We get steady requests from schools, small surgeries and some homes for a mechanical dial scale with a height rod on it, so that one person can be weighed and measured in one go. It has to work with no battery or mains. Plan on 20,000 a year at a middle price. It should weigh people up to 140 kg, with a mark for each kilogram at least 2 mm from the next, and read the same wherever they stand on the tread. Somebody of 180 kg will step on it sooner or later, and that mustn't harm it. The user must be able to correct the zero by hand from outside, at least 5 kg either way, and the zero should survive the scale being carried about or turned over.

The tread should be no more than 90 mm off the floor and give 250 mm across for the feet. The rod should measure from 75 cm to 1.85 m, to the centimetre, and come down on the crown of whoever is standing there. It should move with one hand, 20 N at most, and stay where it's left. Children will yank it against its end stops, so allow 100 N there. Put away, the whole thing has to fit a cupboard space 400 mm wide, 550 mm deep and 850 mm high, and I'd like it under 7.5 kg so the school nurse can carry it. It lives in dry rooms on hard floors and gets wiped with a damp cloth. Nothing else has to fit it.

We're a sheet-metal shop, so press tools are fine at this volume. What we don't have is skilled fitters: nobody can file or tune each corner of a scale. One adjustment per scale, with test weights, is all the calibration labour you get.

**Design reasoning**

**What the numbers ask for**

I let one turn of the pointer stand for 160 kg, so a 140 kg person stays well short of zero again. That is 1,570 N on the tread. For strength I take 180 kg, 1,770 N, and assume that it can all land on one corner. The reading must not depend on where the feet are, and no corner may need tuning.

**Levers, not springs under the feet**

The simplest scale puts the platform straight on springs. With a usable 13.7 mm of spring travel, the tread would then sink 13.7 mm and tilt under an off-centre foot. I use four levers and one spring instead.

Two long levers run from the front corners to a common spring plate. Two short levers from the rear corners hang their tips on the long ones through links. The long lever's arms are 27 and 351 mm, a ratio of 13. The short lever gives 154/22 = 7, and its link sits 189 mm out on the long lever: 7 × 351/189 = 13. All four corners are equal by stamped geometry, so one calibration serves them all.

The spring sees 1,570/13 = 121 N. At 8.74 N/mm, plus a little from the other springs, it stretches 13.7 mm. The tread sinks only 1.1 mm.

The levers are 2.5 mm C45 strip, on edge for stiffness. With 180 kg on one front corner, the long lever carries 136 N × 324 mm = 44 Nm at its load notch. There the steel is 13 mm deep: 44,000/70.4 = 625 MPa. That calls for hardened steel, which the knife edges need anyway. Every lever pivot is a ground edge in a round-rooted notch. Loose hangers carry the platform's legs, so a shuffle forward or back swings the hangers and hardly pushes the levers.

**Turning a drop into one turn**

A dial read from above needs an upright spindle, so the rack must lie level. A bell crank turns the corner. Its arms are 19 and 33 mm, so the plate's 12.3 mm drop under the crank (less than at the spring, which lies further from the levers' pivots) becomes 21.4 mm of rack, one turn of a 17-tooth pinion of module 0.4. Both arms stand square to each other and follow the sine of the same angle, so the scale stays even round the dial.

I could pin the crank to the plate. But then a jump on the tread goes straight into the teeth. Instead the crank only rests on the plate, and a spring of under 1 N makes the rack follow.

The crank's short arm is a screw. One turn changes the reading by 0.7 × cos 21.6°/19 = 3.4 %. That is the single adjustment, reached through a hole in the base.

**Zero, overload and rough handling**

The main spring hangs from a post that stands on an M5 screw with a thumb wheel. Moving the post moves the pointer by 11 kg per millimetre. The wheel has 1 mm downward and more upward. A nylon patch on the screw holds the setting.

At about 200 kg two fingers of the spring plate land on the post's sill: 17.2 mm of drop against 13.7 mm for 160 kg. Two hold-down springs of about 47 N each pull the platform onto its levers. Platform, frame and dial weigh some 28 N, so the knife edges stay seated upside down. Three keepers catch the platform if it is lifted or trodden on at its rim.

**A thin tread that carries a heel**

The platform is a drawn pan of 2 mm aluminium 6061. Doubling its thickness would give 267 mm⁴ per 50 mm of width. A 2 mm steel channel 15 mm deep gives over 2,000, so two such bearers and two cross ribs are welded into a frame and bonded underneath. The legs stand directly under the bearers. The base is a 1.5 mm S355 pan, with a rubber foot 25 to 28 mm from each fulcrum.

**The rod**

The measuring range needs 1,100 mm of stroke. Inside an 850 mm height one sliding tube cannot give that, so there are two, with strokes of 610 and 640 mm. The tubes are 25, 16 and 10 mm steel.

The rod could stand on the platform. But a platform that can lift 1.7 mm at a leg, over 278 mm between hangers, would let the arm sway some 12 mm at full height. So the rod stands on the base, on a 6 mm forked bracket that spreads its lean over four screws.

O-rings on the tubes' plugs brake them with about 17 and 5 N, estimates still to be tested. A wire ring adds 6 N to the inner tube. At its end stop this ring drops into a bead and holds it, so only the middle tube moves above that height. Each tube is read at the top edge of the collar that it slides out of, on marks 5 mm apart. The arm folds down beside the rod; opened, its heel stands on a ledge that takes the push of a head.

**Making 20,000 a year**

- Platform and base are drawn, then pierced, so that the holes keep their places. This asks for generous corner radii. The platform is drawn in temper T4 and then aged to T6 in an oven, with no quench to warp it.
- Levers, fulcrums, links and hangers are stamped, hardened and, where they carry an edge, ground. The edges stand between reliefs for the wheel to run out.
- Frame parts, bridge and crank are bent stampings of one thickness each.
- Spindle, pinion, span screw, hub and collars are turned brass.
- The ABS housing and ring, acetal plugs and bushes and the glass-filled nylon hinge head are moulded. The lens is cut from 8 mm polycarbonate sheet.
- The other screws, rivets, clinch nuts, O-rings, pins, the arm's disc spring and the wall clip with its strap, spacers and screws are bought. The clip isn't in the model.

**Order of assembly**

Clinch nuts, fulcrums, feet and zero wheel go into the base. Levers, links, post and main spring follow, then the movement, built aside and riveted in. The platform, with frame, mat and dial housing, is lowered onto the hangers; hold-down springs and keepers secure it. Face, pointer and hub are fitted, and the span is set with weights while the dial is open. Ring, lens and bezel close it. The finished rod is screwed on last.

**Check against the brief**

- 140 kg, marks 2 mm apart: met; 160 kg, and 2π × 64/160 = 2.5 mm between centres even at the short marks' inner ends.
- Same reading everywhere: missed near the mat's edges, and to be tested between the hangers, as the levers bend a little differently under front and rear loads. The front hangers stand 42 mm behind the mat's edge; with the weight's centre well outside the hangers the keepers hold the far side down and the scale reads high. Nobody with whole soles on the mat gets there: the weight's centre lies between the feet and some 40 % of the sole ahead of the heels, 60 mm even for a child's 150 mm. On tiptoe or on one foot at an edge it still can, and that misses the brief. Either the hangers move out towards the mat's edge, or the buyer settles for both feet with whole soles on the mat; I don't have his answer yet.
- 180 kg without harm: to be tested. The stop is not reached, but one heel between the ribs is the hard case for the deck, and a load far forward for the base. The short levers' tips come close to the floor of the base and may brush it just before the stop lands.
- No battery: met.
- Zero 5 kg each way: met, 11 kg in the shorter direction.
- Zero kept when carried or turned over: met by the spring forces; jolts to be tested.
- Tread height and width: met, 75 mm, and 277 mm across 100 mm ahead of centre; the round corners take it under 250 mm only in the last 34 mm at the front. Only 214 mm of mat lies ahead of the dial on the centre line, so long shoes stand partly beside it.
- 75 cm to 1.85 m, to the centimetre: met, 655 to 1,905 mm. Figures, which the model still lacks, are to be laser-marked on the tubes beside every whole centimetre, and printed on the dial at every tenth kilogram.
- Arm on the crown: met. The arm is 368 mm long and reaches 155 mm past the dial's front; one of 268 mm would reach only 55 mm. The crown stands about over the weight's centre. For a 300 mm sole that is 120 mm from the dial with the heels against it, and 180 mm with the toes there. The tip is then 25 mm short of the crown's middle, which on a head of 80 mm radius costs 25²/160 = 4 mm.
- 20 N, and stays put: it should stay, by the estimated brake forces, but the 20 N is missed. The middle tube needs about 22 N upward with the half kilogram that it carries, and the detent lets go at about 33 N. The middle O-ring must brake with 11 N (11 + 8 = 19 N upward, with the 0.8 kg that it carries once tube and arm are stronger) and the detent let go at about 16 N, both set by tests, which must also show that the inner tube still comes out first. The hinge head must be shaped as the grip: lifted at the arm's tip, the tubes bind where they are guided over less than 2 × 0.15 × 368 = 110 mm, as they are near their end stops.
- 100 N at the stops: missed. The upper collar's bond sees 100/(π × 16 × 10) = 0.2 MPa; the rolled beads need a pull test. But pulled up at the arm's tip, 100 N × 368 mm = 37 Nm bends arm and inner tube: both must be thicker and of stronger steel, and the nylon hinge head must be of metal. The three have to be worked out together, as the detent's bead weakens the inner tube just where it is fully bent, and a heavier arm asks more of its disc spring. The middle tube is of S355, as 37,000/166 = 223 MPa would be too near the 235 of S235.
- Cupboard space: met, 340 × 471 mm, and 758 mm high with the arm folded.
- 7.5 kg: not shown yet. The model comes to 7.1 kg, but without the stronger rod and arm. The bracket alone is 0.8 kg, and I keep it for a steady rod. So the platform is aluminium: in 1.5 mm stainless it would be 0.17 m² × (11.6 − 5.4) kg/m² = 1.05 kg heavier, and the scale over 8 kg. It is hardened after drawing because a soft one is weaker under a heel than the steel (2² × 90 = 360 against 1.5² × 260 = 585); with the 240 MPa of T6 it comes to 960. It scratches sooner, and a trial must show that it draws to its inner radii, 3 mm at the edge and 1.5 mm round the mat, without tearing. The stronger rod and arm may add some 0.25 kg, which makes 7.35 kg, still to be weighed, as the 0.25 kg is a guess.
- Dry rooms, damp cloth: met for the outer surfaces; there are no seals, so no running water.
- One adjustment: the span screw is the only one, but that it's enough isn't shown. An error of 0.05 mm on a 22 mm arm shifts that corner by 0.05/22 = 0.23 %, 0.3 kg at 140 kg, so the first stampings must be measured. The screw's two turns each way take up 2 × 3.4 = 7 %, and the main spring's rate must be ordered closer than that. Middle price: not costed; that has to be done before release.

The lens is no place to stand, and leaning on the rod can shift the reading, because rod and levers share the base. Someone will tread on the lens all the same. A heel 50 mm across with 180 kg on it bends the lens with 360 Nmm per mm of width. In 3 mm acrylic that would be 6 × 360/3² = 240 MPa, and acrylic breaks at some 70. So the lens is 8 mm polycarbonate, which sees 6 × 360/8² = 34 MPa of the 60 it can bear. It bows 4 mm, and has 5.5 mm to the hub with the platform sunk. The ABS ring and housing under it must still be tested with such a heel.

The empty scale tips over its feet when 70 × 145/700 = 14.5 N pull sideways at the lower collar. So a wall clip for the outer tube comes in the box, with a strap across its mouth and with spacers, as the bracket reaches 30 mm behind the tube's middle. Used away from that wall, the scale can still be pulled over, and with the rod fully out 70 × 145/1,980 = 5 N at the arm will do it. This is unsolved: the base needs feet that fold out, as even one that filled the cupboard's 400 mm would tip at 70 × 200/1,980 = 7 N, or the buyer must tell us whether the scale will only be used at its wall, which he hasn't yet.

The model that follows doesn't yet have the figures, the weaker brake and detent, the grip, or the stronger arm, inner tube and hinge head. All of them hold up its release, and so do the buyer's two open answers.

design.py (build123d, millimetres) builds the pieces and their assembly, and ends with product, the parts list, where each made piece names the folder of its shop programs. Its other words: bodies: what moves as one, the first standing still; joins: how the copies of a body hold; joints: a tree, each at 0 in the pose drawn; holds_by: the pair that keeps a setting, or hand, or load; flexible: thin and springy; stops: copies that meet at the end of a range; loops: pins that close a linkage; couples: gears, screws, belts and cables; followers: pushed along until they touch; springs: their two ends; order: each copy with the way it comes from, and how far; show: about six seconds of the product at work; carries: the load of its use; yearly: how many are made in a year; spec: the ratings, loads, sizes and flows of such a product; turn: leaves its place by turning. Part 1 of 2:

FILE: design.py
"""Mechanical 160 kg dial scale with a telescopic height rod."""
from math import acos, asin, cos, degrees, pi, radians, sin, sqrt, tan

from build123d import *


RATED = 1570  # newtons: 160 kg turn the pointer once round

# Sheet
SHEET, STOUT, LEVER_T, CLINCH_H = 1.5, 2, 2.5, 2
RIVET_HOLE, CLINCH_HOLE, HOOK_HOLE, SCREW_HOLE = 3.2, 6.4, 3.5, 4  # for 3 mm rivets, M5 clinch nuts, spring hooks and ST3.5 screws

# Platform: an outline with bowed ends that narrows toward the front
LENGTH, WIDTH, TAPER = 396, 314, 4.8
REAR_BOW, FRONT_BOW, REAR_CORNER, FRONT_CORNER = 275, 390, 52, 70
TREAD_Z, SKIRT_Z, EDGE_R, FLARE = 75, 20, 5, 4
GAP_W, GAP_H, GAP_R = 76, 8, 5  # cut out of the skirt at the rear
PAN_T, MAT_T, MAT_INSET, RECESS_INSET, RECESS_SLOPE = 2, 1.5, 10.2, 6.5, 35
DECK_Z = TREAD_Z - MAT_T
WELL_W, WELL_L, WELL_R, WELL_D = 48, 138, 12, 84  # opening for the movement under the dial
BEARER_X, BEARER_Y, BEARER_W, BEARER_L, BEARER_H, BEARER_LIP = 99, -7, 50, 306, 15, 12
BEARER_Z = DECK_Z - PAN_T
TAB_X, TAB_W, TAB_L, TAB_DROP = 132, 7, 200, 20  # shelf on each bearer for a keeper and a hold-down spring
TAB_Z = BEARER_Z - TAB_DROP
RIB_W, RIB_BRIM, RIB_Y = 28, 10, (-10, -118)
RIB_H, RIB_L = BEARER_H - STOUT, 2 * (BEARER_X - STOUT) - BEARER_W

# Base; two feet stand at the rim beside each fulcrum, so that a step anywhere on the mat leaves the scale standing
FOOT_H, FOOT_D, FOOT_STEM, FOOT_BARB = 9, 18, 4, 0.45
FEET = [(s * x, y) for x, y in ((70, -171), (126, -130), (146, 120), (92, 161)) for s in (-1, 1)]
BASE_INSET, BASE_H, BASE_R = 4, 27, 6
FLOOR_Z = FOOT_H + SHEET
# Hooked crosswise over shelf and floor, each pulls with about 47 N: levers and spring post stay seated when the scale is turned over
HOLD_Y, HOLD_SPRING = 43, dict(wire=1.2, outer=9, active_coils=16.25, initial_tension=8, free_length=31, fitted_length=TAB_Z - FLOOR_Z)
# Three washers, sunk in cups of the base, stop the platform when it is carried or trodden on at its rim; no leg lifts over 1.7 mm
KEEPER_Y, KEEPER_HOLE, KEEPER_GAP, KEEPER_L, BIG_WASHER = 80, 12, 1.2, 45, (15, 1.2)
KEEPERS = [(-TAB_X, KEEPER_Y), (TAB_X, KEEPER_Y), (0, RIB_Y[1])]
CUP_R, CUP_H, CUP_SLOPE, STANDOFF = 10.5, 6, 35, (7.1, TAB_DROP - RIB_H + STOUT)
SLEEVE = (8, 1.2, FOOT_H + CUP_H - KEEPER_GAP, TAB_Z)

# Levers: lengths run from the fulcrum, and every corner has the ratio 13:1
KNIFE_Z, KNIFE_BEVEL, NOTCH, NOTCH_R = 51, 30, 3, 1
LONG_X, LONG_Y, LONG_ANGLE, SHORT_ANGLE = 98, -172, 14, 24
LONG_LOAD, LONG_LINK, LONG_SPRING, LONG_TIP = 27, 189, 351, 336
SHORT_LOAD, SHORT_LINK, LINK_DROP = 22, 154, 21
LEVER_DEPTH, PLATE_FROM, PLATE_RIVETS, RIVET_RISE = 13, 297, (304, 329), 2.5
FULCRUM_W, FULCRUM_RIVETS = 24, [(-5.5, 11), (5.5, 11)]
TOE_DROP, TOE_H, LEG_GAP, LEG_NOTCH, LINK_BAR, LIP_GAP = 12, 5.5, 16, 4, 4, 1.4
KNIFE_W, GROUND_W, LINK_KNIVES = 3.4, 4.4, (LEVER_T + 0.5, LEVER_T + 1)  # a knife stands between two reliefs, in which the wheel runs out
LINK_EDGES = (0.1, -LINK_DROP - 0.2)  # the edges cross the levers aslant, and so ride a little up their notches
LINK_SKEW = 13  # each link sways in a plane this far off the long axis
LINK_X = LONG_X - LONG_LINK * sin(radians(LONG_ANGLE))
LINK_Y = LONG_Y + LONG_LINK * cos(radians(LONG_ANGLE))
SPRING_Y = LONG_Y + LONG_SPRING * cos(radians(LONG_ANGLE))
LONG = [Pos(s * LONG_X, LONG_Y, KNIFE_Z) * Rot(0, 0, 90 + s * LONG_ANGLE) for s in (-1, 1)]
SHORT = [Pos(s * LINK_X, LINK_Y, KNIFE_Z) * Rot(0, 0, -90 - s * SHORT_ANGLE) * Pos(-SHORT_LINK, 0, 0) for s in (-1, 1)]
FULCRUMS = LONG + SHORT
LOADS = [p * Pos(LONG_LOAD, 0, 0) for p in LONG] + [p * Pos(SHORT_LOAD, 0, 0) for p in SHORT]
BASE_RIVETS = [tuple((p * Pos(along, across, 0)).position)[:2] for p in FULCRUMS for across, along in FULCRUM_RIVETS]

# Main spring and zero setting
# 121 N stretch the spring (8.74 N/mm, and 0.08 from the others) by 13.7 mm; with 0.6 mm of give in levers and plate, the span screw's nose drops 12.3 mm.
PLATE_Z, EYE_Z, LUG_W, POST_W, POST_RAIL, POST_TOP, POST_TOE, SILL_Z = 44, 55.5, 10, 34, 5, 107, 3, 26.8
STOP_W, STOP_REACH = 3, 5  # two fingers of the plate reach through the post, and land flat on its sill under overload
# Wound open, 0.3 between the coils, so that it has no initial tension; lengths are inside the hooks
MAIN_SPRING = dict(wire=2.3, outer=19, active_coils=7, pitch=2.6, initial_tension=0, free_length=40.8, fitted_length=42.2)
WHEEL_D, WHEEL_H, WHEEL_FLUTES = 74, 5.5, 40
# The zero screw stands high, so that the run-out under its head (ISO 4017) stays out of the nut, and its locking patch in it
BOLT_HEAD, ZERO_L, ZERO_PITCH, ZERO_RUN_OUT, ZERO_DOWN, ZERO_UP = 3.5, 10, 0.8, 2.4, 1, 3.7
WHEEL_Z = FLOOR_Z + CLINCH_H + ZERO_RUN_OUT + ZERO_DOWN
WHEEL_SLOT = (72, WHEEL_Z - 0.3, WHEEL_Z + WHEEL_H + ZERO_UP, 3.5)

# Movement; its pivots, teeth and guides are greased
DIAL_Y = 112
MODULE, TEETH, BACKLASH, RACK_GAPS = 0.4, 17, 0.04, range(-20, 5)
PITCH_R = MODULE * TEETH / 2
RACK_TRAVEL = 2 * pi * PITCH_R
FRAME_W, FRAME_FOOT, FRAME_TOP, FRAME_FRONT, FRAME_REAR = 40, 31, 66, 62, 184
FRAME_RIVETS = [(x, y) for x in (-26, 26) for y in (68, 82)]
BRIDGE_W, BRIDGE_FRONT, BRIDGE_REAR = 45, 82.5, 127.5
BRIDGE_RIVETS = [(x, y) for y, xs in ((BRIDGE_FRONT - 7.5, (1, 12)), (BRIDGE_REAR + 7.5, (-10, 10))) for x in xs]
CRANK_X, CRANK_Y, CRANK_SHORT, CRANK_LONG, CRANK_TIP, CRANK_WEB = -8.4, 100, 19, 33, 2, 8.5
# The span screw is the crank's short arm. It lies nearly level at zero; a turn is 3.4 % of the reading, and it goes two turns each way.
SPAN_X, SPAN_RISE, SPAN_D, SPAN_PITCH, SPAN_THREAD, SPAN_HEAD, NOSE_R, NOSE_L = 4, 7, 4, 0.7, 12, (12, 3), 1.5, 6
SPAN_SPRING, SPAN_NUT, SPAN_HOLE = dict(wire=0.8, outer=6.5, active_coils=4, free_length=13, fitted_length=9.75), (4, 5.4, 7.9), 20
CRANK_LEAN = degrees(asin(SPAN_RISE / CRANK_SHORT))
SPAN_SEAT = CRANK_WEB - SHEET / 2 - 2 - SPAN_SPRING["fitted_length"]
SPAN_L = CRANK_SHORT * cos(radians(CRANK_LEAN)) + NOSE_R - SPAN_SEAT
CRANK_RISE = CRANK_SHORT * RACK_TRAVEL / CRANK_LONG / 2
CRANK_Z = PLATE_Z + STOUT + NOSE_R - CRANK_RISE
CRANK_SWING = degrees(asin(CRANK_RISE / CRANK_SHORT))
FINGER_Y = CRANK_Y - RACK_TRAVEL / 2
# The rack spring pulls with 0.7 N at most, just outside the finger: that swings the rack's teeth home into the pinion's, with 0.2 N.
RACK_Z, RACK_T, RACK_BACK, RACK_FRONT, RACK_REAR, RACK_SPRING_X = 73.5, 2.5, -13, 53, 132, -17
RACK_SPRING_Z, ANCHOR_HOLE, ANCHOR_PITCH = RACK_Z + 0.5, 1.6, 3.9
RACK_SPRING = dict(wire=0.3, outer=3.9, active_coils=100, free_length=36, fitted_length=BRIDGE_REAR - SHEET / 2 - RACK_FRONT - 6)
PINION_Z, PINION_L, PINION_SEAT, PINION_BORE, PIN_SEAT = 70.5, 6, 3.52, 3.5, 2.98
SPINDLE_D, LOWER_JOURNAL, UPPER_JOURNAL, JOURNAL_PLAY, END_FLOAT = 5, 2.5, 4, 0.1, 0.6
SINK = 2 * CRANK_RISE * LONG_LOAD * cos(radians(LONG_ANGLE)) / (CRANK_Y + CRANK_SHORT - 1 - LONG_Y)

# Dial: face and pointer stand on the movement; housing, ring, lens and bezel ride on the platform, 3 mm clear of them
BEZEL_R, BEZEL_T, BEZEL_IN, BEZEL_EDGE = 86, 0.8, 77, 5
LUGS, LUG_B, LUG_L, BAYONET = 4, 12, 2.7, 20  # the bezel comes off when it is turned by the bayonet's angle
FACE_Z, FACE_T, FACE_R, FACE_SCREW_X = 112, 0.8, 75, 30
TICKS, TICK_R, TICK_DEPTH, TICK_LONG, TICK_SHORT = 160, 71, 0.3, (13, 0.9), (7, 0.45)
LENS_Z, LENS_R, LENS_T, BAND_Z, RIM_R = 127, 82, 8, 110, 83
RING_IN, RING_Z, RING_T = 72.5, FACE_Z + 3, 1.5
WALL, HOUSING_FOOT, HOUSING_SPIGOT = 2.2, 76, 71
HOUSING_SCREWS, BOSS_H, GATE_LIP = [(x, y) for x in (-42, 42) for y in (-32, 32)], 10, 3.5  # the lip juts over the platform's opening
POINTER_Z, POINTER_T, POINTER_L, POINTER_BOSS = FACE_Z + 4, 1, 68, 12
HUB_D, HUB_H, HUB_R, HUB_THREAD, HUB_PITCH = 13, 3.2, 1.7, 3, 0.5
RELIEF_D, RELIEF_W, POINTER_SEAT = 2.3, 0.8, 0.5  # the spindle's thread ends in a relief, so that the hub tightens on the pointer
FACE_HOLES = [(9, (0, 0)), (SCREW_HOLE, (-FACE_SCREW_X, 0)), (SCREW_HOLE, (FACE_SCREW_X, 0))]
BEZEL_H, BRIDGE_H = LENS_Z + LENS_T + BEZEL_T - BAND_Z, FACE_Z - FACE_T - FRAME_TOP
BAND_R, LEDGE, RIM = BEZEL_R - BEZEL_T - 0.2, BAND_Z + WALL - DECK_Z, LENS_Z - RING_T - DECK_Z
SPINDLE_Z = FRAME_TOP - SHEET - 1
RELIEF_Z = POINTER_Z + POINTER_SEAT - SPINDLE_Z
SPINDLE_STEPS = [(d, z - SPINDLE_Z) for d, z in ((LOWER_JOURNAL, FRAME_TOP), (PINION_SEAT, PINION_Z + PINION_L), (SPINDLE_D, FRAME_TOP + BRIDGE_H - SHEET - END_FLOAT),
                                                 (UPPER_JOURNAL, POINTER_Z), (HUB_THREAD, POINTER_Z + POINTER_T + HUB_H))]  # (diameter, where it ends)

# Height rod; tubes are (diameter, wall, foot, top)
ROD_Y, ARM_HEADING = 239, 193
BRACKET_W, BRACKET_T, BRACKET_REAR, BRACKET_R, SOCKET_H = 84, 6, 269, 28, 6
BRACKET_Z = FOOT_H - BRACKET_T
PRONG_SCREW, HEEL_SCREW, BRACKET_EDGE, CROTCH, BRACKET_HOLE = (44, 35), (50, 172), 9, (31, 148), (5.5, 11.2)  # the fork under the base
BRACKET_SCREWS = [(s * x, y) for x, y in (PRONG_SCREW, HEEL_SCREW) for s in (-1, 1)]
OUTER, MIDDLE, INNER = (25, 1.2, BRACKET_Z + 2, 692), (16, 1, 18, 722), (10, 1, 39, 746)
SOCKET_D = OUTER[0] + 0.2
LOWER_COLLAR_Z, STEP_Z, UPPER_COLLAR_Z, HEAD_Z, HEAD_TOP = 680, 696, 712, 726, 748
LOWER_COLLAR_D, NECK_D, UPPER_COLLAR_D, CROWN_R, HEAD_D = 28.5, 25.5, 20.5, 2.5, 13
PLAY, LEAD_IN, PLUG_PLAY = 0.15, 0.4, 0.25  # of the collars and the head on their tubes, and of the plugs in theirs
FLANGE_T, LOWER_BUSH, LOWER_BUSH_D, UPPER_BUSH, PLUG_L, SPIGOT_L = 1.5, 15, 20, 6, 10, 10
CORD, MIDDLE_SQUEEZE, INNER_SQUEEZE = 2, 0.2, 0.125  # greased O-rings 19 x 2 and 10 x 2 brake the tubes with about 17 and 5 N
# Stop sleeves end the strokes while the inner tube is still guided over 80 mm and the middle one over 60
MIDDLE_STROKE, INNER_STROKE = 640, 610
MIDDLE_STOP, INNER_STOP = (20, 1.9, MIDDLE[2], OUTER[3] - MIDDLE_STROKE), (13, 1.4, INNER[2], MIDDLE[3] - UPPER_BUSH - INNER_STROKE)
# A wire ring under the upper collar brakes the inner tube with 6 N more. At the stop it drops into a bead, and holds there up to about 33 N
DETENT_WIRE, DETENT_ARC, DETENT_FREE, DETENT_ROOM = 0.8, 330, 19, (12.4, 1)
DETENT_Z = MIDDLE[3] + FLANGE_T + DETENT_WIRE / 2
PLUG_BEAD, DETENT_BEAD = (5, 2, 4, 0.6), (DETENT_Z - 0.5 - INNER_STROKE - INNER[2], 1, 2.4, 0.5)  # rolled: (height, floor, mouth, depth)
GRADUATION, MARK_DEEP, MARK_FINE = 5, 0.3, 0.15
ARM_Z, ARM_L, ARM_W, ARM_H, BLADE_FROM = 730, 368, 14.5, 11, 46
PIVOT_X, EAR_R, FLAG_T, FLAG_L = 28, 8, 3.5, 42
FOLD, HEEL_L, HEEL_DROP = 90, 20, 5  # the arm folds down beside the rod; level, its heel stands on a ledge
# The arm turns on a boss of the head, whose length squeezes a disc spring to about 170 N: 0.3 Nm of friction against the arm's 0.15
JOURNAL_D, DISC_GAP, DISC, PIVOT_D, PIVOT_L, PIVOT_WASHER, WASHER_T = 7, 0.75, (14, 7.2, 0.5, 0.9), 4, 16, (12, 1, 4.3), 0.8
HEAD_PIN_Z, HEAD_PIN_D, HEAD_PIN_L, HEAD_PIN_SEAT = 737, 2, 12, 1.98

UPRIGHT = Rot(90, 0, 0)
ACROSS = Rot(0, 0, 90) * UPRIGHT
FLIP = Rot(180, 0, 0)
LOW = (Align.CENTER, Align.CENTER, Align.MIN)


def figure(*corners):
    """A flat figure from corners (x, y) or (x, y, radius)."""
    with BuildSketch() as s:
        Polygon(*[c[:2] for c in corners], align=None)
        for x, y, radius in (c for c in corners if len(c) == 3):
            fillet(s.vertices().sort_by_distance((x, y, 0))[0], radius)
    face = s.face()
    return face if face.normal_at().Z > 0 else -face


def both_sides(*corners):
    """The right half of a figure, and its mirror image."""
    return [*corners, *[(-c[0], *c[1:]) for c in reversed(corners) if c[0]]]


def folded(t, *corners, inside=1):
    """The section of a sheet bent along this middle line; the inner radius is counted in thicknesses."""
    with BuildSketch() as s:
        with BuildLine():
            FilletPolyline(*corners, radius=(inside + 0.5) * t)
        trace(line_width=t)
    return s.sketch


def revolved(*corners):
    with BuildPart() as p:
        with BuildSketch(Plane.XZ):
            add(figure(*corners))
        revolve()
    return p.part


def outline(inset=0):
    with BuildSketch() as s:
        half, lean = WIDTH / 2 - inset / cos(radians(TAPER)), LENGTH * tan(radians(TAPER))
        add(figure(*both_sides((half - lean, -LENGTH), (half + lean, LENGTH))))
        for y, bow in ((LENGTH / 2 - REAR_BOW, REAR_BOW), (FRONT_BOW - LENGTH / 2, FRONT_BOW)):
            with Locations((0, y)):
                Circle(bow - inset, mode=Mode.INTERSECT)
        fillet(s.vertices().group_by(Axis.Y)[-1], REAR_CORNER - inset)
        fillet(s.vertices().group_by(Axis.Y)[0], FRONT_CORNER - inset)
    return s.sketch


def platform_form(skin):
    """The drawn shape, at its outside (skin 0) or inside (skin PAN_T). z = 0 is the deck under the mat."""
    run = 1 / tan(radians(RECESS_SLOPE))
    with BuildPart() as recess:
        with BuildSketch(Plane.XY.offset(-skin)):
            add(outline(RECESS_INSET - run - skin * tan(radians(RECESS_SLOPE / 2))))
        extrude(amount=MAT_T + 2)
        chamfer(recess.edges().group_by(Axis.Z)[0], (MAT_T + 1) * run, MAT_T + 1, reference=recess.faces().sort_by(Axis.Z)[0])
    with BuildPart() as p:
        with BuildSketch(Plane.XY.offset(SKIRT_Z - DECK_Z)):
            add(outline(skin - (TREAD_Z - EDGE_R - SKIRT_Z) * tan(radians(FLARE))))
        extrude(amount=TREAD_Z - SKIRT_Z - skin, taper=FLARE)
        fillet(p.edges().group_by(Axis.Z)[-1], EDGE_R - skin)
        add(recess.part, mode=Mode.SUBTRACT)
        levels = p.faces().filter_by(Plane.XY).sort_by(Axis.Z)
        fillet(levels[-1].inner_wires()[0].edges(), 3.5 - skin)
        fillet(p.faces().filter_by(Plane.XY).sort_by(Axis.Z)[1].edges(), 2 + skin)
    return p.part


def make_platform():
    with BuildPart() as p:
        add(platform_form(0))
        add(platform_form(PAN_T), mode=Mode.SUBTRACT)
        with BuildSketch():
            with Locations((0, DIAL_Y)):
                RectangleRounded(WELL_W, WELL_L, WELL_R)
                Circle(WELL_D / 2)
                with Locations(*HOUSING_SCREWS):
                    Circle(SCREW_HOLE / 2)
        extrude(amount=-PAN_T, mode=Mode.SUBTRACT)
        with BuildSketch(Plane.XZ), Locations((0, SKIRT_Z - DECK_Z)):
            RectangleRounded(GAP_W, 2 * GAP_H, GAP_R)
        extrude(amount=-LENGTH, mode=Mode.SUBTRACT)
    return p.part


def make_mat():
    with BuildPart() as p:
        with BuildSketch():
            add(outline(MAT_INSET))
            with Locations((0, DIAL_Y)):
                Circle(HOUSING_SPIGOT + 0.5, mode=Mode.SUBTRACT)
        extrude(amount=MAT_T)
    return p.part


def make_bearer():
    """Channel under the tread. Its lip carries the ribs, its shelf points outward; one bearer serves both sides."""
    x, top, lip, shelf, hole = (BEARER_W - STOUT) / 2, -STOUT / 2, STOUT / 2 - BEARER_H, STOUT / 2 - TAB_DROP, TAB_X - BEARER_X
    with BuildPart() as p:
        with BuildSketch(Plane.XZ):
            add(folded(STOUT, (-BEARER_W / 2 - BEARER_LIP, lip), (-x, lip), (-x, top), (x, top), (x, -BEARER_H)))
        extrude(amount=BEARER_L / 2, both=True)
        with BuildSketch(Plane.XZ):
            add(folded(STOUT, (x, -BEARER_H), (x, shelf), (hole + TAB_W, shelf)))
        extrude(amount=TAB_L / 2, both=True)
        with BuildSketch():
            for d, across, y in ((CLINCH_HOLE, hole, KEEPER_Y), (HOOK_HOLE, hole + 2, HOLD_Y)):
                with Locations((across, y - BEARER_Y), (across, BEARER_Y - y)):
                    Circle(d / 2)
        extrude(amount=-TAB_DROP, mode=Mode.SUBTRACT)
    return p.part


def make_cross_rib():
    """Top hat on the bearers' lips, for a heel in the middle of the tread. The front one carries a keeper."""
    y, high, low = RIB_W / 2, -STOUT / 2, STOUT / 2 - RIB_H
    with BuildPart() as p:
        with BuildSketch(Plane.YZ):
            add(folded(STOUT, *both_sides((y + RIB_BRIM, high), (y, high), (y, low))))
        extrude(amount=RIB_L / 2, both=True)
        Hole(STANDOFF[0] / 2)
    return p.part

def notch(x, y, way, depth=NOTCH):
    """A right-angled notch with its round root at (x, y); it opens upward (1, drawn leftward) or downward (-1)."""
    point = NOTCH_R * (sqrt(2) - 1)
    half = depth + point
    return [(x + way * half, y + way * depth), (x, y - way * point, NOTCH_R), (x - way * half, y + way * depth)]


def make_leg():
    """Fork that straddles a lever; its two open vees find the toes of the hanger. The origin is the load's knife edge."""
    top, y = BEARER_Z - STOUT - KNIFE_Z, (LEG_GAP + STOUT) / 2
    seat = NOTCH_R - sqrt(NOTCH_R**2 - SHEET**2 / 4) - TOE_DROP
    tip = seat - LEG_NOTCH
    with BuildPart() as p:
        with BuildSketch(Plane.YZ):
            add(folded(STOUT, (-y, tip), (-y, top - STOUT / 2), (y, top - STOUT / 2), (y, tip)))
        extrude(amount=20, both=True)
        with BuildSketch(Plane.XZ):
            add(figure((-10, top), (-10, tip, 3), *notch(0, seat, -1, LEG_NOTCH), (10, tip, 3), (10, top)))
        extrude(amount=20, both=True, mode=Mode.INTERSECT)
    return p.part


def base_form(skin):
    """The drawn pan with the keepers' cups, at its outside (skin 0) or inside (skin SHEET)."""
    top = CUP_R + skin * tan(radians(CUP_SLOPE / 2))
    foot = top + CUP_H / tan(radians(CUP_SLOPE))
    with BuildPart() as p:
        with BuildSketch(Plane.XY.offset(skin)):
            add(outline(BASE_INSET + skin))
        extrude(amount=BASE_H - skin)
        fillet(p.edges().group_by(Axis.Z)[0], BASE_R - skin)
        with Locations(*[(x, y, skin) for x, y in KEEPERS]):
            add(revolved((0, CUP_H), (top, CUP_H, 3 + skin), (foot, 0, 4.5 - skin), (foot + 1.8, 0), (foot + 1.8, -1), (0, -1)), mode=Mode.SUBTRACT)
    return p.part


BASE_HOLES = [(FOOT_STEM, FEET), (RIVET_HOLE, BASE_RIVETS + FRAME_RIVETS), (CLINCH_HOLE, [*BRACKET_SCREWS, (0, SPRING_Y)]), (KEEPER_HOLE, KEEPERS),
              (SPAN_HOLE, [(SPAN_X, CRANK_Y + SPAN_SEAT - SPAN_HEAD[1] / 2)]),  # a fingertip rolls the span screw from below
              *[(d, [(-TAB_X, HOLD_Y + y), (TAB_X, HOLD_Y + y)]) for d, y in ((HOOK_HOLE, 3.5), (10, -6.5))]]  # a spring's hook is drawn down through the last

def make_base():
    width, low, high, radius = WHEEL_SLOT
    with BuildPart() as p:
        add(base_form(0))
        add(base_form(SHEET), mode=Mode.SUBTRACT)
        with BuildSketch():
            for d, places in BASE_HOLES:
                with Locations(*places):
                    Circle(d / 2)
        extrude(amount=CUP_H + SHEET, mode=Mode.SUBTRACT)
        with BuildSketch(Plane.XZ), Locations((0, (low + high) / 2 - FOOT_H)):
            RectangleRounded(width, high - low, radius)
        extrude(amount=-LENGTH, mode=Mode.SUBTRACT)
    return p.part


def make_foot():
    """Foot of 80 Shore A; its barb is pushed through the floor of the base."""
    r, stem = FOOT_D / 2, FOOT_STEM / 2
    return revolved((0, -3), (3, -3, 1), (3.5, -FOOT_H), (r - 1, -FOOT_H, 1.5), (r, 0), (stem, 0), (stem, SHEET), (stem + FOOT_BARB, SHEET),
                    (stem + FOOT_BARB, SHEET + 0.6), (stem - 0.6, SHEET + 4), (0, SHEET + 4))


def bevels(y, way, t, width):
    """What the wheel takes off both faces to leave a knife edge at y, pointing up (1) or down (-1)."""
    run = t / 2 / tan(radians(KNIFE_BEVEL))
    with BuildPart() as p:
        with BuildSketch(Plane.YZ):
            for z in (-t / 2, t / 2):
                add(figure((y, 0), (y, z), (y - way * run, z)))
        extrude(amount=width / 2, both=True)
    return p.part


def make_fulcrum(ground=True):
    """Angle with a knife edge between two horns. The edge is the origin; the foot lies toward +z."""
    floor, half, knife = FLOOR_Z - KNIFE_Z, FULCRUM_W / 2, KNIFE_W / 2
    with BuildPart() as p:
        with BuildSketch(Plane.YZ):
            add(folded(STOUT, (NOTCH, 0), (floor + STOUT / 2, 0), (floor + STOUT / 2, 17), inside=1.5))
        extrude(amount=half, both=True)
        with BuildSketch():
            add(figure(*both_sides((half, floor), (half, floor + 12), (7.5, NOTCH, 1), (knife + 0.2, NOTCH, 1), (knife + 2.6, -2.4, 1), (knife, -2.4, 1), (knife, 0))))
        extrude(amount=20, both=True, mode=Mode.INTERSECT)
        with BuildSketch(Plane.XZ), Locations(*FULCRUM_RIVETS):
            Circle(RIVET_HOLE / 2)
        extrude(amount=-floor, mode=Mode.SUBTRACT)
        if ground:
            add(bevels(0, 1, STOUT, GROUND_W), mode=Mode.SUBTRACT)
    return p.part


def make_hanger(ground=True):
    """Saddle that hangs plumb in a lever's load notch. Its round shoulders lead a leg onto its two toes."""
    knife, slot, seat, sole = KNIFE_W / 2, LEVER_T / 2 + 1, LEG_GAP / 2 - 0.75, -TOE_DROP - TOE_H
    horn = seat + STOUT + 1.5
    with BuildPart() as p:
        with BuildSketch():
            add(figure(*both_sides((knife, 0), (knife, 1.9, 0.75), (knife + 1.9, 1.9, 0.75), (slot, -2.5, 3), (slot, sole, 1), (horn + 3.5, sole, 2), (horn + 3.5, 3 - TOE_DROP, 1),
                                   (horn + 1, 3 - TOE_DROP, 1), (horn, -TOE_DROP, 0.75), (seat, -TOE_DROP, 0.75), (seat, 8, 5))))
        extrude(amount=SHEET / 2, both=True)
        if ground:
            add(bevels(0, -1, SHEET, GROUND_W), mode=Mode.SUBTRACT)
    return p.part


def make_link(ground=True):
    """C-shaped link: it hangs on a long lever and carries the tip of a short one."""
    (top, bottom), (u, x) = LINK_EDGES, (width / 2 + 0.75 for width in LINK_KNIVES)
    with BuildPart() as p:
        with BuildSketch():
            add(figure((u, top, 0.75), (-u, top, 0.75), (-u, top - 2, 1), (-x - 3, top - 2, 1), (-x - 3, top + LINK_BAR, 3), (x + 5, top + LINK_BAR, 4),
                       (x + 5, bottom - LINK_BAR, 4), (-x - 3, bottom - LINK_BAR, 3), (-x - 3, bottom + 2, 1), (-x, bottom + 2, 1), (-x, bottom, 0.75), (x, bottom, 0.75)))
        extrude(amount=SHEET / 2, both=True)
        if ground:
            add([bevels(top, -1, SHEET, LINK_KNIVES[0]), bevels(bottom, 1, SHEET, LINK_KNIVES[1])], mode=Mode.SUBTRACT)
    return p.part


def lever_heel(load):
    """The end that all levers share, from the load notch round the fulcrum notch to the belly."""
    return [*notch(load, 0, 1), (17, NOTCH, 2), (10, 10, 3), (-9, 10, 3), (-9, -NOTCH, 2), *notch(0, 0, -1), (12, -NOTCH, 2), (21, -LEVER_DEPTH, 4)]


def make_long_lever():
    low, high = RIVET_RISE - 6, RIVET_RISE + 6
    with BuildPart() as p:
        with BuildSketch():
            add(figure(*lever_heel(LONG_LOAD), (LONG_LINK + 25, -LEVER_DEPTH, 20), (PLATE_FROM, low, 20), (LONG_TIP, low, 3), (LONG_TIP, high, 3),
                       (PLATE_FROM, high, 20), (LONG_LINK + 45, NOTCH, 20), *notch(LONG_LINK, 0, 1)))
            with Locations(*[(x, RIVET_RISE) for x in PLATE_RIVETS]):
                Circle(RIVET_HOLE / 2, mode=Mode.SUBTRACT)
        extrude(amount=LEVER_T / 2, both=True)
    return p.part


def make_short_lever():
    """Its forked tip slides over the link, under the long lever."""
    x, high, jaw, lip = SHORT_LINK, 6 - LINK_DROP, 1.2, LINK_EDGES[1] - LINK_BAR - LIP_GAP
    with BuildPart() as p:
        with BuildSketch():
            add(figure(*lever_heel(SHORT_LOAD), (x - 12, lip - 3.8, 20), (x + 3, lip - 3.8, 1.5), (x + 3, lip, 1.5), (x - 3.5, lip, 1.3), (x - 3.5, -LINK_DROP - jaw, 1.3),
                       *notch(x, -LINK_DROP, -1, jaw), (x + 5.5, -LINK_DROP - jaw, 1.5), (x + 5.5, high, 2), (x - 9, high, 20), (SHORT_LOAD + 10, NOTCH, 10)))
        extrude(amount=LEVER_T / 2, both=True)
    return p.part


def make_spring_plate():
    """Tray between the tips of the long levers."""
    lever = Pos(0, -SPRING_Y, -KNIFE_Z) * LONG[1]
    side, eye, rivet_z = (LEVER_T + STOUT) / 2, EYE_Z - HOOK_HOLE / 2 - PLATE_Z, KNIFE_Z + RIVET_RISE - PLATE_Z
    edge, root, inner = side + 1.5 * STOUT, -1.5 * STOUT, LUG_W / 2 + STOUT
    front, rear = (tuple((lever * Pos(x, edge, 0)).position)[:2] for x in (PLATE_FROM, LONG_TIP))
    with BuildPart() as p:
        with BuildSketch(Plane(lever * Plane.YZ.offset(PLATE_FROM).location)):
            add(figure((edge, 0), (edge, STOUT), (edge - STOUT, STOUT, STOUT), (edge - STOUT, rivet_z + 5), (edge - 2 * STOUT, rivet_z + 5), (edge - 2 * STOUT, 0, 2 * STOUT)))
        extrude(amount=LONG_TIP - PLATE_FROM)
        with BuildSketch(Plane(lever * Plane.XZ.location)), Locations(*[(x, rivet_z) for x in PLATE_RIVETS]):
            Circle(RIVET_HOLE / 2)
        extrude(amount=-edge, mode=Mode.SUBTRACT)
        mirror(about=Plane.YZ)
        with BuildSketch():
            add(figure(*both_sides(front, rear, (inner + STOP_W, rear[1] + 1, 1), (inner + STOP_W, STOP_REACH, 1), (inner, STOP_REACH, 1),
                                   (inner, root - 2, 0.9), (LUG_W / 2, root - 2, 0.9), (LUG_W / 2, root - 1))))
        extrude(amount=STOUT)
        with BuildSketch(Plane.YZ):
            add(folded(STOUT, (root - 1, STOUT / 2), (0, STOUT / 2), (0, eye)))
        extrude(amount=LUG_W / 2, both=True)
        with Locations(Pos(0, 0, eye) * UPRIGHT):
            Cylinder(LUG_W / 2, STOUT)
            Cylinder(HOOK_HOLE / 2, STOUT, mode=Mode.SUBTRACT)
    return p.part


def make_spring_post():
    """Frame round the main spring. Its toe stands on the zero screw; its sill stops the plate at about 200 kg."""
    toe = WHEEL_Z + BOLT_HEAD
    half, eye, top = POST_W / 2, EYE_Z + MAIN_SPRING["fitted_length"] + HOOK_HOLE / 2 - toe, POST_TOP - toe
    with BuildPart() as p:
        with BuildSketch():
            add(figure(*both_sides((2, 0, 1), (2, POST_TOE, 1), (half, POST_TOE, 4), (half, top, 5))))
            add(figure(*both_sides((half - POST_RAIL, SILL_Z - toe, 2), (half - POST_RAIL, top - 5.5, 1.5), (LUG_W / 2, top - 5.5, 1), (LUG_W / 2, eye - 5, 4))), mode=Mode.SUBTRACT)
            with Locations((0, eye)):
                Circle(HOOK_HOLE / 2, mode=Mode.SUBTRACT)
        extrude(amount=STOUT / 2, both=True)
    return p.part


def make_zero_wheel():
    """Fluted thumb wheel, pressed over the 8 mm hexagon of an ISO 4017 M5 screw."""
    r = WHEEL_D / 2
    with BuildPart() as p:
        add(revolved((2.45, BOLT_HEAD), (2.45, WHEEL_H), (r - 0.1, WHEEL_H), (r, 1), (r - 2.6, 1), (r - 2.7, BOLT_HEAD), (6.5, BOLT_HEAD), (6.4, 0), (2.45, 0)))
        with BuildSketch():
            RegularPolygon(7.95 / 2, 6, major_radius=False)
        extrude(amount=BOLT_HEAD, mode=Mode.SUBTRACT)
        with PolarLocations(r + 0.7, WHEEL_FLUTES, 180 / WHEEL_FLUTES):
            Cone(1.55, 1.65, WHEEL_H, align=LOW, mode=Mode.SUBTRACT)
    return p.part


def make_movement_frame():
    """Channel on two feet. Its cheeks carry the crank, its deck the spindle; its tongue guides the spring post."""
    x, top, t = (FRAME_W - SHEET) / 2, FRAME_TOP - FLOOR_Z, SHEET
    cheek, lip, flat = CRANK_Y + 7, DIAL_Y + 8, x - 1.5 * t
    with BuildPart() as p:
        with BuildSketch(Plane.XZ.offset(-FRAME_FRONT)):
            add(folded(t, *both_sides((FRAME_FOOT, t / 2), (x, t / 2), (x, top - t / 2))))
        extrude(amount=FRAME_FRONT - lip)
        with BuildSketch(Plane.YZ):
            add(figure((88, 0), (88, 7, 2), (cheek, 24, 5), (cheek, top - 8, 2), (lip, top - 8), (lip, 0)))
        extrude(amount=FRAME_W, both=True, mode=Mode.SUBTRACT)
        with BuildSketch(Plane.XY.offset(top)):
            add(figure(*both_sides((flat, lip), (flat, SPRING_Y - 20, 5), (POST_W / 2 + 5, SPRING_Y - 10, 5), (POST_W / 2 + 5, FRAME_REAR, 8))))
        extrude(amount=-t)
        with BuildSketch():
            with Locations(*FRAME_RIVETS, *BRIDGE_RIVETS):
                Circle(RIVET_HOLE / 2)
            with Locations((0, DIAL_Y)):
                Circle((LOWER_JOURNAL + JOURNAL_PLAY) / 2)
            with Locations((CRANK_X, CRANK_Y)):
                SlotOverall(26, SHEET + 0.6, rotation=90)
            with Locations((0, SPRING_Y)):
                Circle(MAIN_SPRING["outer"] / 2 + 2)
                RectangleRounded(POST_W + 1, STOUT + 0.5, 0.5)
        extrude(amount=top, mode=Mode.SUBTRACT)
        with BuildSketch(Plane.YZ), Locations((CRANK_Y, CRANK_Z - FLOOR_Z)):
            Circle(PIN_SEAT / 2)
        extrude(amount=FRAME_W, both=True, mode=Mode.SUBTRACT)
    return p.part


def make_pinion_bridge():
    """Upper bearing of the spindle, with two wings for the face. The rack slides through both walls, with room to lean on the pinion."""
    t, top, z = SHEET, BRIDGE_H - SHEET / 2, RACK_Z - FRAME_TOP
    with BuildPart() as p:
        with BuildSketch(Plane.YZ):
            add(folded(t, (BRIDGE_FRONT - 13, t / 2), (BRIDGE_FRONT, t / 2), (BRIDGE_FRONT, top), (BRIDGE_REAR, top), (BRIDGE_REAR, t / 2), (BRIDGE_REAR + 13, t / 2)))
        extrude(amount=BRIDGE_W / 2, both=True)
        with BuildSketch(Plane.XY.offset(BRIDGE_H)), Locations((0, DIAL_Y)):
            SlotOverall(2 * FACE_SCREW_X + 13, 13)
        extrude(amount=-t)
        with BuildSketch(), Locations(*BRIDGE_RIVETS):
            Circle(RIVET_HOLE / 2)
        extrude(amount=t, mode=Mode.SUBTRACT)
        with BuildSketch(), Locations((0, DIAL_Y)):
            Circle((UPPER_JOURNAL + JOURNAL_PLAY) / 2)
            with Locations((-FACE_SCREW_X, 0), (FACE_SCREW_X, 0)):
                Circle(2.7 / 2)
        extrude(amount=BRIDGE_H, mode=Mode.SUBTRACT)
        with BuildSketch(Plane.XZ):
            with Locations((RACK_BACK - 0.1, z + 0.15)):
                Rectangle(MODULE - PITCH_R - RACK_BACK + 0.5, RACK_T + 0.3, align=(Align.MIN, Align.CENTER))
            with Locations((RACK_SPRING_X, RACK_SPRING_Z - FRAME_TOP)), GridLocations(0, ANCHOR_PITCH, 1, 2):
                Circle(ANCHOR_HOLE / 2)
        extrude(amount=-BRIDGE_REAR - t, mode=Mode.SUBTRACT)
        with BuildSketch(Plane.XZ), Locations((RACK_SPRING_X + RACK_SPRING["outer"] / 2 + 0.45, RACK_SPRING_Z - FRAME_TOP)):
            RectangleRounded(BRIDGE_W, RACK_SPRING["outer"] + 2, 1.5, align=(Align.MAX, Align.CENTER))
        extrude(amount=-BRIDGE_FRONT - t, mode=Mode.SUBTRACT)
    return p.part


def make_bell_crank():
    """U on the crank pin. Its web carries the span screw, its finger drives the rack."""
    t, far, low, high = SHEET, FRAME_W / 2 - 1.5 * SHEET - 0.3, -5, SPAN_RISE + 6.5
    front, tip, rear = (tuple(Vector(y, CRANK_LONG).rotate(Axis.Z, CRANK_LEAN))[:2] for y in (-1.3, 0, 1.3))
    with BuildPart() as p:
        with BuildSketch(Plane.XY.offset(low)):
            add(folded(t, (CRANK_X, 4), (CRANK_X, CRANK_WEB), (far, CRANK_WEB), (far, 4)))
        extrude(amount=high - low)
        with BuildSketch(Plane.YZ.offset(far)):
            add(figure((4, low), (4, high), (1, high, 2), (-5, 4, 5), (-5, low, 4)))
        extrude(amount=t / 2, both=True)
        with BuildSketch(Plane.YZ.offset(CRANK_X)):
            add(figure((4, low), (4, high), (-2, high, 2), rear, front, (-5, 4, 10), (-5, low, 4)))
            with Locations(tip):
                Circle(CRANK_TIP)
        extrude(amount=t / 2, both=True)
        with BuildSketch(Plane.YZ):
            Circle(3.1 / 2)
        extrude(amount=FRAME_W, both=True, mode=Mode.SUBTRACT)
        with BuildSketch(Plane.XZ), Locations((SPAN_X, SPAN_RISE)):
            Circle(SPAN_NUT[1] / 2)
        extrude(amount=-CRANK_WEB - t, mode=Mode.SUBTRACT)
    return p.part


def make_span_screw():
    """Knurled screw whose round nose rests on the spring plate. The origin is under its head."""
    (d, height), r, nose = SPAN_HEAD, SPAN_D / 2, SPAN_L - NOSE_L
    with BuildPart() as p:
        add(revolved((0, -height), (d / 2, -height), (d / 2, 0), (r, 0), (r, nose - 0.5), (NOSE_R, nose), (NOSE_R, SPAN_L), (0, SPAN_L)))
        fillet(p.edges().sort_by(Axis.Z)[-1], NOSE_R - 0.01)
    return p.part


def make_rack(cut=True):
    """The origin is the spindle's axis; the side arm takes the rack spring."""
    tips, front, rear = MODULE - PITCH_R, RACK_FRONT - DIAL_Y, RACK_REAR - DIAL_Y
    half, flank = (pi * MODULE + BACKLASH) / 4, tan(radians(20))
    with BuildPart() as p:
        with BuildSketch():
            add(figure((RACK_SPRING_X - 4, front + 6, 1.5), (RACK_SPRING_X - 4, front - 2, 3), (tips, front - 2, 3), (tips, rear, 1), (RACK_BACK, rear, 1), (RACK_BACK, front + 6, 1)))
            with Locations((CRANK_X, FINGER_Y - CRANK_TIP - DIAL_Y)):
                RectangleRounded(3.2, RACK_TRAVEL + 6, 0.6, align=(Align.CENTER, Align.MIN), mode=Mode.SUBTRACT)
            with Locations((RACK_SPRING_X, front + 2.2)):
                Circle(RACK_T / 2, mode=Mode.SUBTRACT)
            if cut:
                with Locations(*[(-PITCH_R, k * pi * MODULE) for k in RACK_GAPS]):
                    add(figure(*[(x, s * (half + x * flank)) for x, s in ((MODULE, 1), (-1.25 * MODULE, 1), (-1.25 * MODULE, -1), (MODULE, -1))]), mode=Mode.SUBTRACT)
        extrude(amount=RACK_T / 2, both=True)
    return p.part


def make_pinion():
    base = PITCH_R * cos(radians(20))

    def flank(r):
        involute = [tan(a) - a for a in (radians(20), acos(min(base / r, 1)))]
        return Vector(r, 0).rotate(Axis.Z, degrees(pi / 2 / TEETH - BACKLASH / 4 / PITCH_R + involute[0] - involute[1]))

    root, tip = PITCH_R - 1.25 * MODULE, PITCH_R + MODULE
    upper = [flank(base + (tip - base) * k / 4) for k in range(5)]
    lower, foot = [Vector(v.X, -v.Y) for v in upper], flank(root - 0.1)
    with BuildSketch() as tooth:
        with BuildLine():
            Spline(*upper)
            Spline(*lower)
            RadiusArc(upper[-1], lower[-1], tip)
            Polyline(upper[0], foot, (foot.X, -foot.Y), lower[0])
        make_face()
    with BuildPart() as p:
        with BuildSketch():
            Circle(root)
            with PolarLocations(0, TEETH):
                add(tooth.sketch)
        extrude(amount=PINION_L)
        Hole(PINION_BORE / 2)
    return p.part


def make_spindle():
    """From below: journal, the pinion's seat, body, journal, the pointer's seat, and the relief and thread for the hub."""
    starts = [0, *[z for _, z in SPINDLE_STEPS]]
    corners = [c for (d, z), start in zip(SPINDLE_STEPS, starts) for c in ((d / 2, start), (d / 2, z))]
    with BuildPart() as p:
        add(revolved((0, 0), *corners, (0, starts[-1])))
        rings = p.edges().filter_by(GeomType.CIRCLE).group_by(Axis.Z)
        chamfer([*rings[0], rings[1].sort_by(SortBy.RADIUS)[-1], *rings[-1]], 0.2)
        with BuildSketch(Plane.XY.offset(RELIEF_Z)):
            Circle(SPINDLE_D / 2)
            Circle(RELIEF_D / 2, mode=Mode.SUBTRACT)
        extrude(amount=RELIEF_W, mode=Mode.SUBTRACT)
    return p.part


def make_spring(wire, outer, fitted_length, **_):
    return revolved((outer / 2 - wire, 0), (outer / 2, 0), (outer / 2, fitted_length), (outer / 2 - wire, fitted_length))


HOUSING_SKIN = [(0, 0), (HOUSING_SPIGOT - 0.3, 0), (HOUSING_SPIGOT, MAT_T), (HOUSING_FOOT, MAT_T, 2), (81, LEDGE - WALL, 0.5), (BAND_R, LEDGE - WALL), (BAND_R, LEDGE)]

def make_dial_housing():
    """Cup on the platform, screwed from below. The bezel's lugs grip under its band, and pass through the notches."""
    with BuildPart() as p:
        add(revolved(*HOUSING_SKIN, (RIM_R, LEDGE), (RIM_R - 0.1, RIM), (RIM_R - WALL + 0.1, RIM), (RIM_R - WALL, LEDGE, 0.5), (79.1, LEDGE, 0.5),
                     (HOUSING_FOOT - 1.9, MAT_T + WALL, 0.5), (HOUSING_SPIGOT - 1.7, MAT_T + WALL), (HOUSING_SPIGOT - 2, WALL), (0, WALL)))
        with BuildSketch():
            Rectangle(WELL_W, 2 * HOUSING_SPIGOT)
            Circle(HOUSING_SPIGOT - WALL, mode=Mode.INTERSECT)
            Circle(WELL_D / 2 - GATE_LIP)
        extrude(amount=WALL, mode=Mode.SUBTRACT)
        with BuildSketch(Plane.XY.offset(LEDGE)):
            with PolarLocations(BAND_R, LUGS, BAYONET):
                Rectangle(10, LUG_B + 3)
            Circle(RIM_R, mode=Mode.SUBTRACT)
        extrude(amount=-WALL, mode=Mode.SUBTRACT)
        with Locations(*HOUSING_SCREWS):
            Cone(3.8, 3.6, BOSS_H, align=LOW)
            Cone(1.35, 1.45, BOSS_H, align=LOW, mode=Mode.SUBTRACT)
    return p.part


def make_dial_ring():
    """White bevel that carries the lens and hides the gap round the face. The origin is on the housing's rim."""
    low, spigot = RING_Z - DECK_Z - RIM, RIM_R - WALL - 0.1
    return revolved((RING_IN, low), (RING_IN + 1.8, low), (BEZEL_IN + 1.4, 0, 0.5), (spigot - 1, 0, 0.4), (spigot - 0.9, -1), (spigot, -1), (spigot, 0), (RIM_R, 0), (RIM_R, RING_T),
                    (BEZEL_IN + 0.5, RING_T))

def make_dial_face():
    """A tick for each kilogram, a long one for every fifth."""
    with BuildPart() as p:
        with BuildSketch():
            Circle(FACE_R)
            for d, at in FACE_HOLES:
                with Locations(at):
                    Circle(d / 2, mode=Mode.SUBTRACT)
        extrude(amount=FACE_T)
        with BuildSketch(Plane.XY.offset(FACE_T)):
            for (length, width), count in ((TICK_SHORT, TICKS), (TICK_LONG, TICKS // 5)):
                with PolarLocations(TICK_R - length / 2, count, 90):
                    Rectangle(length, width)
        extrude(amount=-TICK_DEPTH, mode=Mode.SUBTRACT)
    return p.part


def make_pointer():
    with BuildPart() as p:
        with BuildSketch():
            Circle(POINTER_BOSS)
            add(figure(*both_sides((1.8, 0), (0.8, POINTER_L, 0.6))))
            with Locations((0, -POINTER_BOSS)):
                SlotOverall(7, 3.5, rotation=90, mode=Mode.SUBTRACT)
            Circle((HUB_THREAD + 0.1) / 2, mode=Mode.SUBTRACT)
        extrude(amount=POINTER_T)
    return p.part


def make_hub():
    """Knurled nut that clamps the pointer on the spindle's shoulder."""
    return revolved((HUB_THREAD / 2, 0), (HUB_D / 2, 0), (HUB_D / 2, HUB_H, HUB_R), (HUB_THREAD / 2, HUB_H))


def make_lens():
    return revolved((0, 0), (LENS_R, 0), (LENS_R, LENS_T, 1.5), (0, LENS_T))


def bezel_form(skin):
    low, top = -LUG_L - 3, BEZEL_H - skin
    return revolved((0, low), (BEZEL_R - skin, low), (BEZEL_R - skin, top, BEZEL_EDGE - skin), (0, top))


def make_bezel(tucked=True):
    """Drawn bayonet ring. Its lugs are tucked tight under the housing's band when it is first fitted."""
    r, t, flat = BEZEL_R, BEZEL_T, LUG_L - BEZEL_T * (1 - pi / 4)
    section = figure((r - LUG_L, 0), (r - LUG_L, -t), (r, -t, t - 0.01), (r, 0)) if tucked else figure((r - t, 0), (r - t, -flat), (r, -flat), (r, 0))
    with BuildPart() as p:
        with BuildSketch(Plane.XZ):
            add(section)
        revolve()
        with BuildSketch(), PolarLocations(r, LUGS):
            Rectangle(10, LUG_B)
        extrude(amount=-LUG_L, mode=Mode.INTERSECT)
        add(revolved((r - t, 0), (r, 0), (r, BEZEL_H, BEZEL_EDGE), (BEZEL_IN, BEZEL_H), (BEZEL_IN, BEZEL_H - t), (r - t, BEZEL_H - t, BEZEL_EDGE - t)))
    return p.part


def make_foot_bracket():
    """Fork that spreads the rod's lean over the base, with a drawn socket for the outer tube on its origin."""
    (px, py), (hx, hy), e = PRONG_SCREW, HEEL_SCREW, BRACKET_EDGE
    with BuildPart() as p:
        with BuildSketch(), Locations((0, -ROD_Y)):
            add(figure(*both_sides((*CROTCH, 15), (px - e, py - e, 8), (px + e, py - e, 8), (hx + e, hy + e, 8), (BRACKET_W / 2, hy + 2 * e, 8), (BRACKET_W / 2, BRACKET_REAR, BRACKET_R))))
            with Locations((0, SPRING_Y)):
                Circle(4, mode=Mode.SUBTRACT)
        extrude(amount=BRACKET_T)
        with Locations(*[Pos(x, y - ROD_Y) * FLIP for x, y in BRACKET_SCREWS]):
            CounterSinkHole(BRACKET_HOLE[0] / 2, BRACKET_HOLE[1] / 2, counter_sink_angle=90)
        Cylinder((SOCKET_D + BRACKET_T) / 2, BRACKET_T + SOCKET_H, align=LOW)
        Cylinder(SOCKET_D / 2, BRACKET_T + SOCKET_H, align=LOW, mode=Mode.SUBTRACT)
    return p.part


def graduations(tube, reading_z, stroke):
    """(height on the tube, depth) of the marks that pass the collar's edge; whole centimetres are cut deeper."""
    first = (ARM_Z - TREAD_Z) // GRADUATION
    return [(reading_z - tube[2] - k * GRADUATION, MARK_FINE if (first + k) % 2 else MARK_DEEP) for k in range(1, stroke // (2 * GRADUATION) * 2 + 1)]


MIDDLE_MARKS = graduations(MIDDLE, UPPER_COLLAR_Z, MIDDLE_STROKE)
INNER_MARKS = graduations(INNER, HEAD_Z, INNER_STROKE)


def bead(r, z, floor, mouth, depth):
    """A rolled bead's section on a skin of radius r, from below."""
    return [(r, z - mouth / 2), (r - depth, z - floor / 2), (r - depth, z + floor / 2), (r, z + mouth / 2)]


def make_tube(tube, marks=(), beads=()):
    d, wall, foot, top = tube
    outside, inside = ([(r, 0), *[c for sizes in beads for c in bead(r, *sizes)], (r, top - foot)] for r in (d / 2, d / 2 - wall))
    with BuildPart() as p:
        add(revolved(*outside, *inside[::-1]))
        if marks:
            with BuildSketch(Plane.XZ):
                add([figure((d / 2 - deep, z), (d / 2, z - deep), (d / 2, z + deep)) for z, deep in marks])
            extrude(amount=d / 2, both=True, mode=Mode.SUBTRACT)
    return p.part


def make_keeper_sleeve():
    return make_tube(SLEEVE)


def make_outer_tube():
    return make_tube(OUTER)


def make_middle_tube(beaded=True):
    return make_tube(MIDDLE, MIDDLE_MARKS, [PLUG_BEAD] if beaded else [])


def make_inner_tube(beaded=True):
    with BuildPart() as p:
        add(make_tube(INNER, INNER_MARKS, [PLUG_BEAD, DETENT_BEAD] if beaded else []))
        with BuildSketch(Plane.YZ), Locations((0, HEAD_PIN_Z - INNER[2])):
            Circle(HEAD_PIN_SEAT / 2)
        extrude(amount=INNER[0], both=True, mode=Mode.SUBTRACT)
    return p.part


def make_middle_stop_sleeve():
    return make_tube(MIDDLE_STOP)


def make_inner_stop_sleeve():
    return make_tube(INNER_STOP)


def make_detent_ring():
    """Open ring, drawn as it sits on the inner tube; free, its bore is 0.6 smaller."""
    with BuildPart() as p:
        with BuildSketch(Plane.XZ), Locations(((INNER[0] + DETENT_WIRE) / 2, 0)):
            Circle(DETENT_WIRE / 2)
        revolve(revolution_arc=DETENT_ARC)
    return p.part


def make_lower_collar():
    r, seat, top, bore = LOWER_COLLAR_D / 2, OUTER[3] + FLANGE_T - LOWER_COLLAR_Z, UPPER_COLLAR_Z - LOWER_COLLAR_Z, (OUTER[0] + PLAY) / 2
    step, neck = STEP_Z - LOWER_COLLAR_Z, LOWER_BUSH_D / 2 + 0.05
    return revolved((bore + LEAD_IN, 0), (r - LEAD_IN, 0), (r, LEAD_IN), (r, step, r - NECK_D / 2), (NECK_D / 2, step), (NECK_D / 2, top, CROWN_R), (MIDDLE[0] / 2 + 0.5, top), (MIDDLE[0] / 2 + 0.5, top - CROWN_R),
            (neck, top - CROWN_R), (neck, seat), (bore, seat), (bore, LEAD_IN))


def make_upper_collar():
    r, seat, top, bore = UPPER_COLLAR_D / 2, MIDDLE[3] + FLANGE_T - UPPER_COLLAR_Z, HEAD_Z - UPPER_COLLAR_Z, (MIDDLE[0] + PLAY) / 2
    lip, room, roof = INNER[0] / 2 + 0.25, DETENT_ROOM[0] / 2, seat + DETENT_ROOM[1]
    return revolved((bore + LEAD_IN, 0), (r - LEAD_IN, 0), (r, LEAD_IN), (r, top, CROWN_R), (lip, top), (lip, roof), (room, roof), (room, seat), (bore, seat), (bore, LEAD_IN))


def make_bush(tube, bore, sleeve, length):
    """Flanged guide, trapped between the end of a tube and its collar."""
    r, flange, top = bore / 2 + 0.1, tube[0] / 2 - 0.45, FLANGE_T + length
    return revolved((r + top / 100, 0), (flange, 0), (flange, FLANGE_T), (sleeve / 2, FLANGE_T), (sleeve / 2 - length / 100, top), (r, top))


def make_lower_bush():
    return make_bush(OUTER, MIDDLE[0], LOWER_BUSH_D, LOWER_BUSH)


def make_upper_bush():
    return make_bush(MIDDLE, INNER[0], MIDDLE[0] - 2 * MIDDLE[1] - PLAY, UPPER_BUSH)


def plug_bore(tube, guide):
    body, spigot = guide[0] / 2 - guide[1] - 3.2, tube[0] / 2 - tube[1] - 1.6
    return [(body, -PLUG_L), (body - 0.2, -2.5), (spigot + 0.1, -2.5), (spigot - 0.1, SPIGOT_L)]


def make_plug(tube, guide, squeeze):
    """Piston at the foot of a sliding tube: its O-ring brakes it in the guide, its shoulder carries the stop sleeve."""
    r, spigot, z = guide[0] / 2 - guide[1] - PLUG_PLAY / 2, tube[0] / 2 - tube[1], -PLUG_L / 2
    groove = guide[0] / 2 - guide[1] - (1 - squeeze) * CORD
    return revolved(*plug_bore(tube, guide), (spigot - 0.4, SPIGOT_L), (spigot, SPIGOT_L - 1), *bead(spigot, *PLUG_BEAD)[::-1], (spigot, 0), (r, 0), (r, z + 1.35), (groove, z + 1.35),
                    (groove, z - 1.35), (r, z - 1.35), (r, 1 - PLUG_L), (r - 0.5, -PLUG_L))


def make_middle_plug():
    return make_plug(MIDDLE, OUTER, MIDDLE_SQUEEZE)


def make_inner_plug():
    return make_plug(INNER, MIDDLE, INNER_SQUEEZE)


def head_bore():
    return Cylinder((INNER[0] + PLAY) / 2, INNER[3] - HEAD_Z, align=LOW, mode=Mode.PRIVATE)
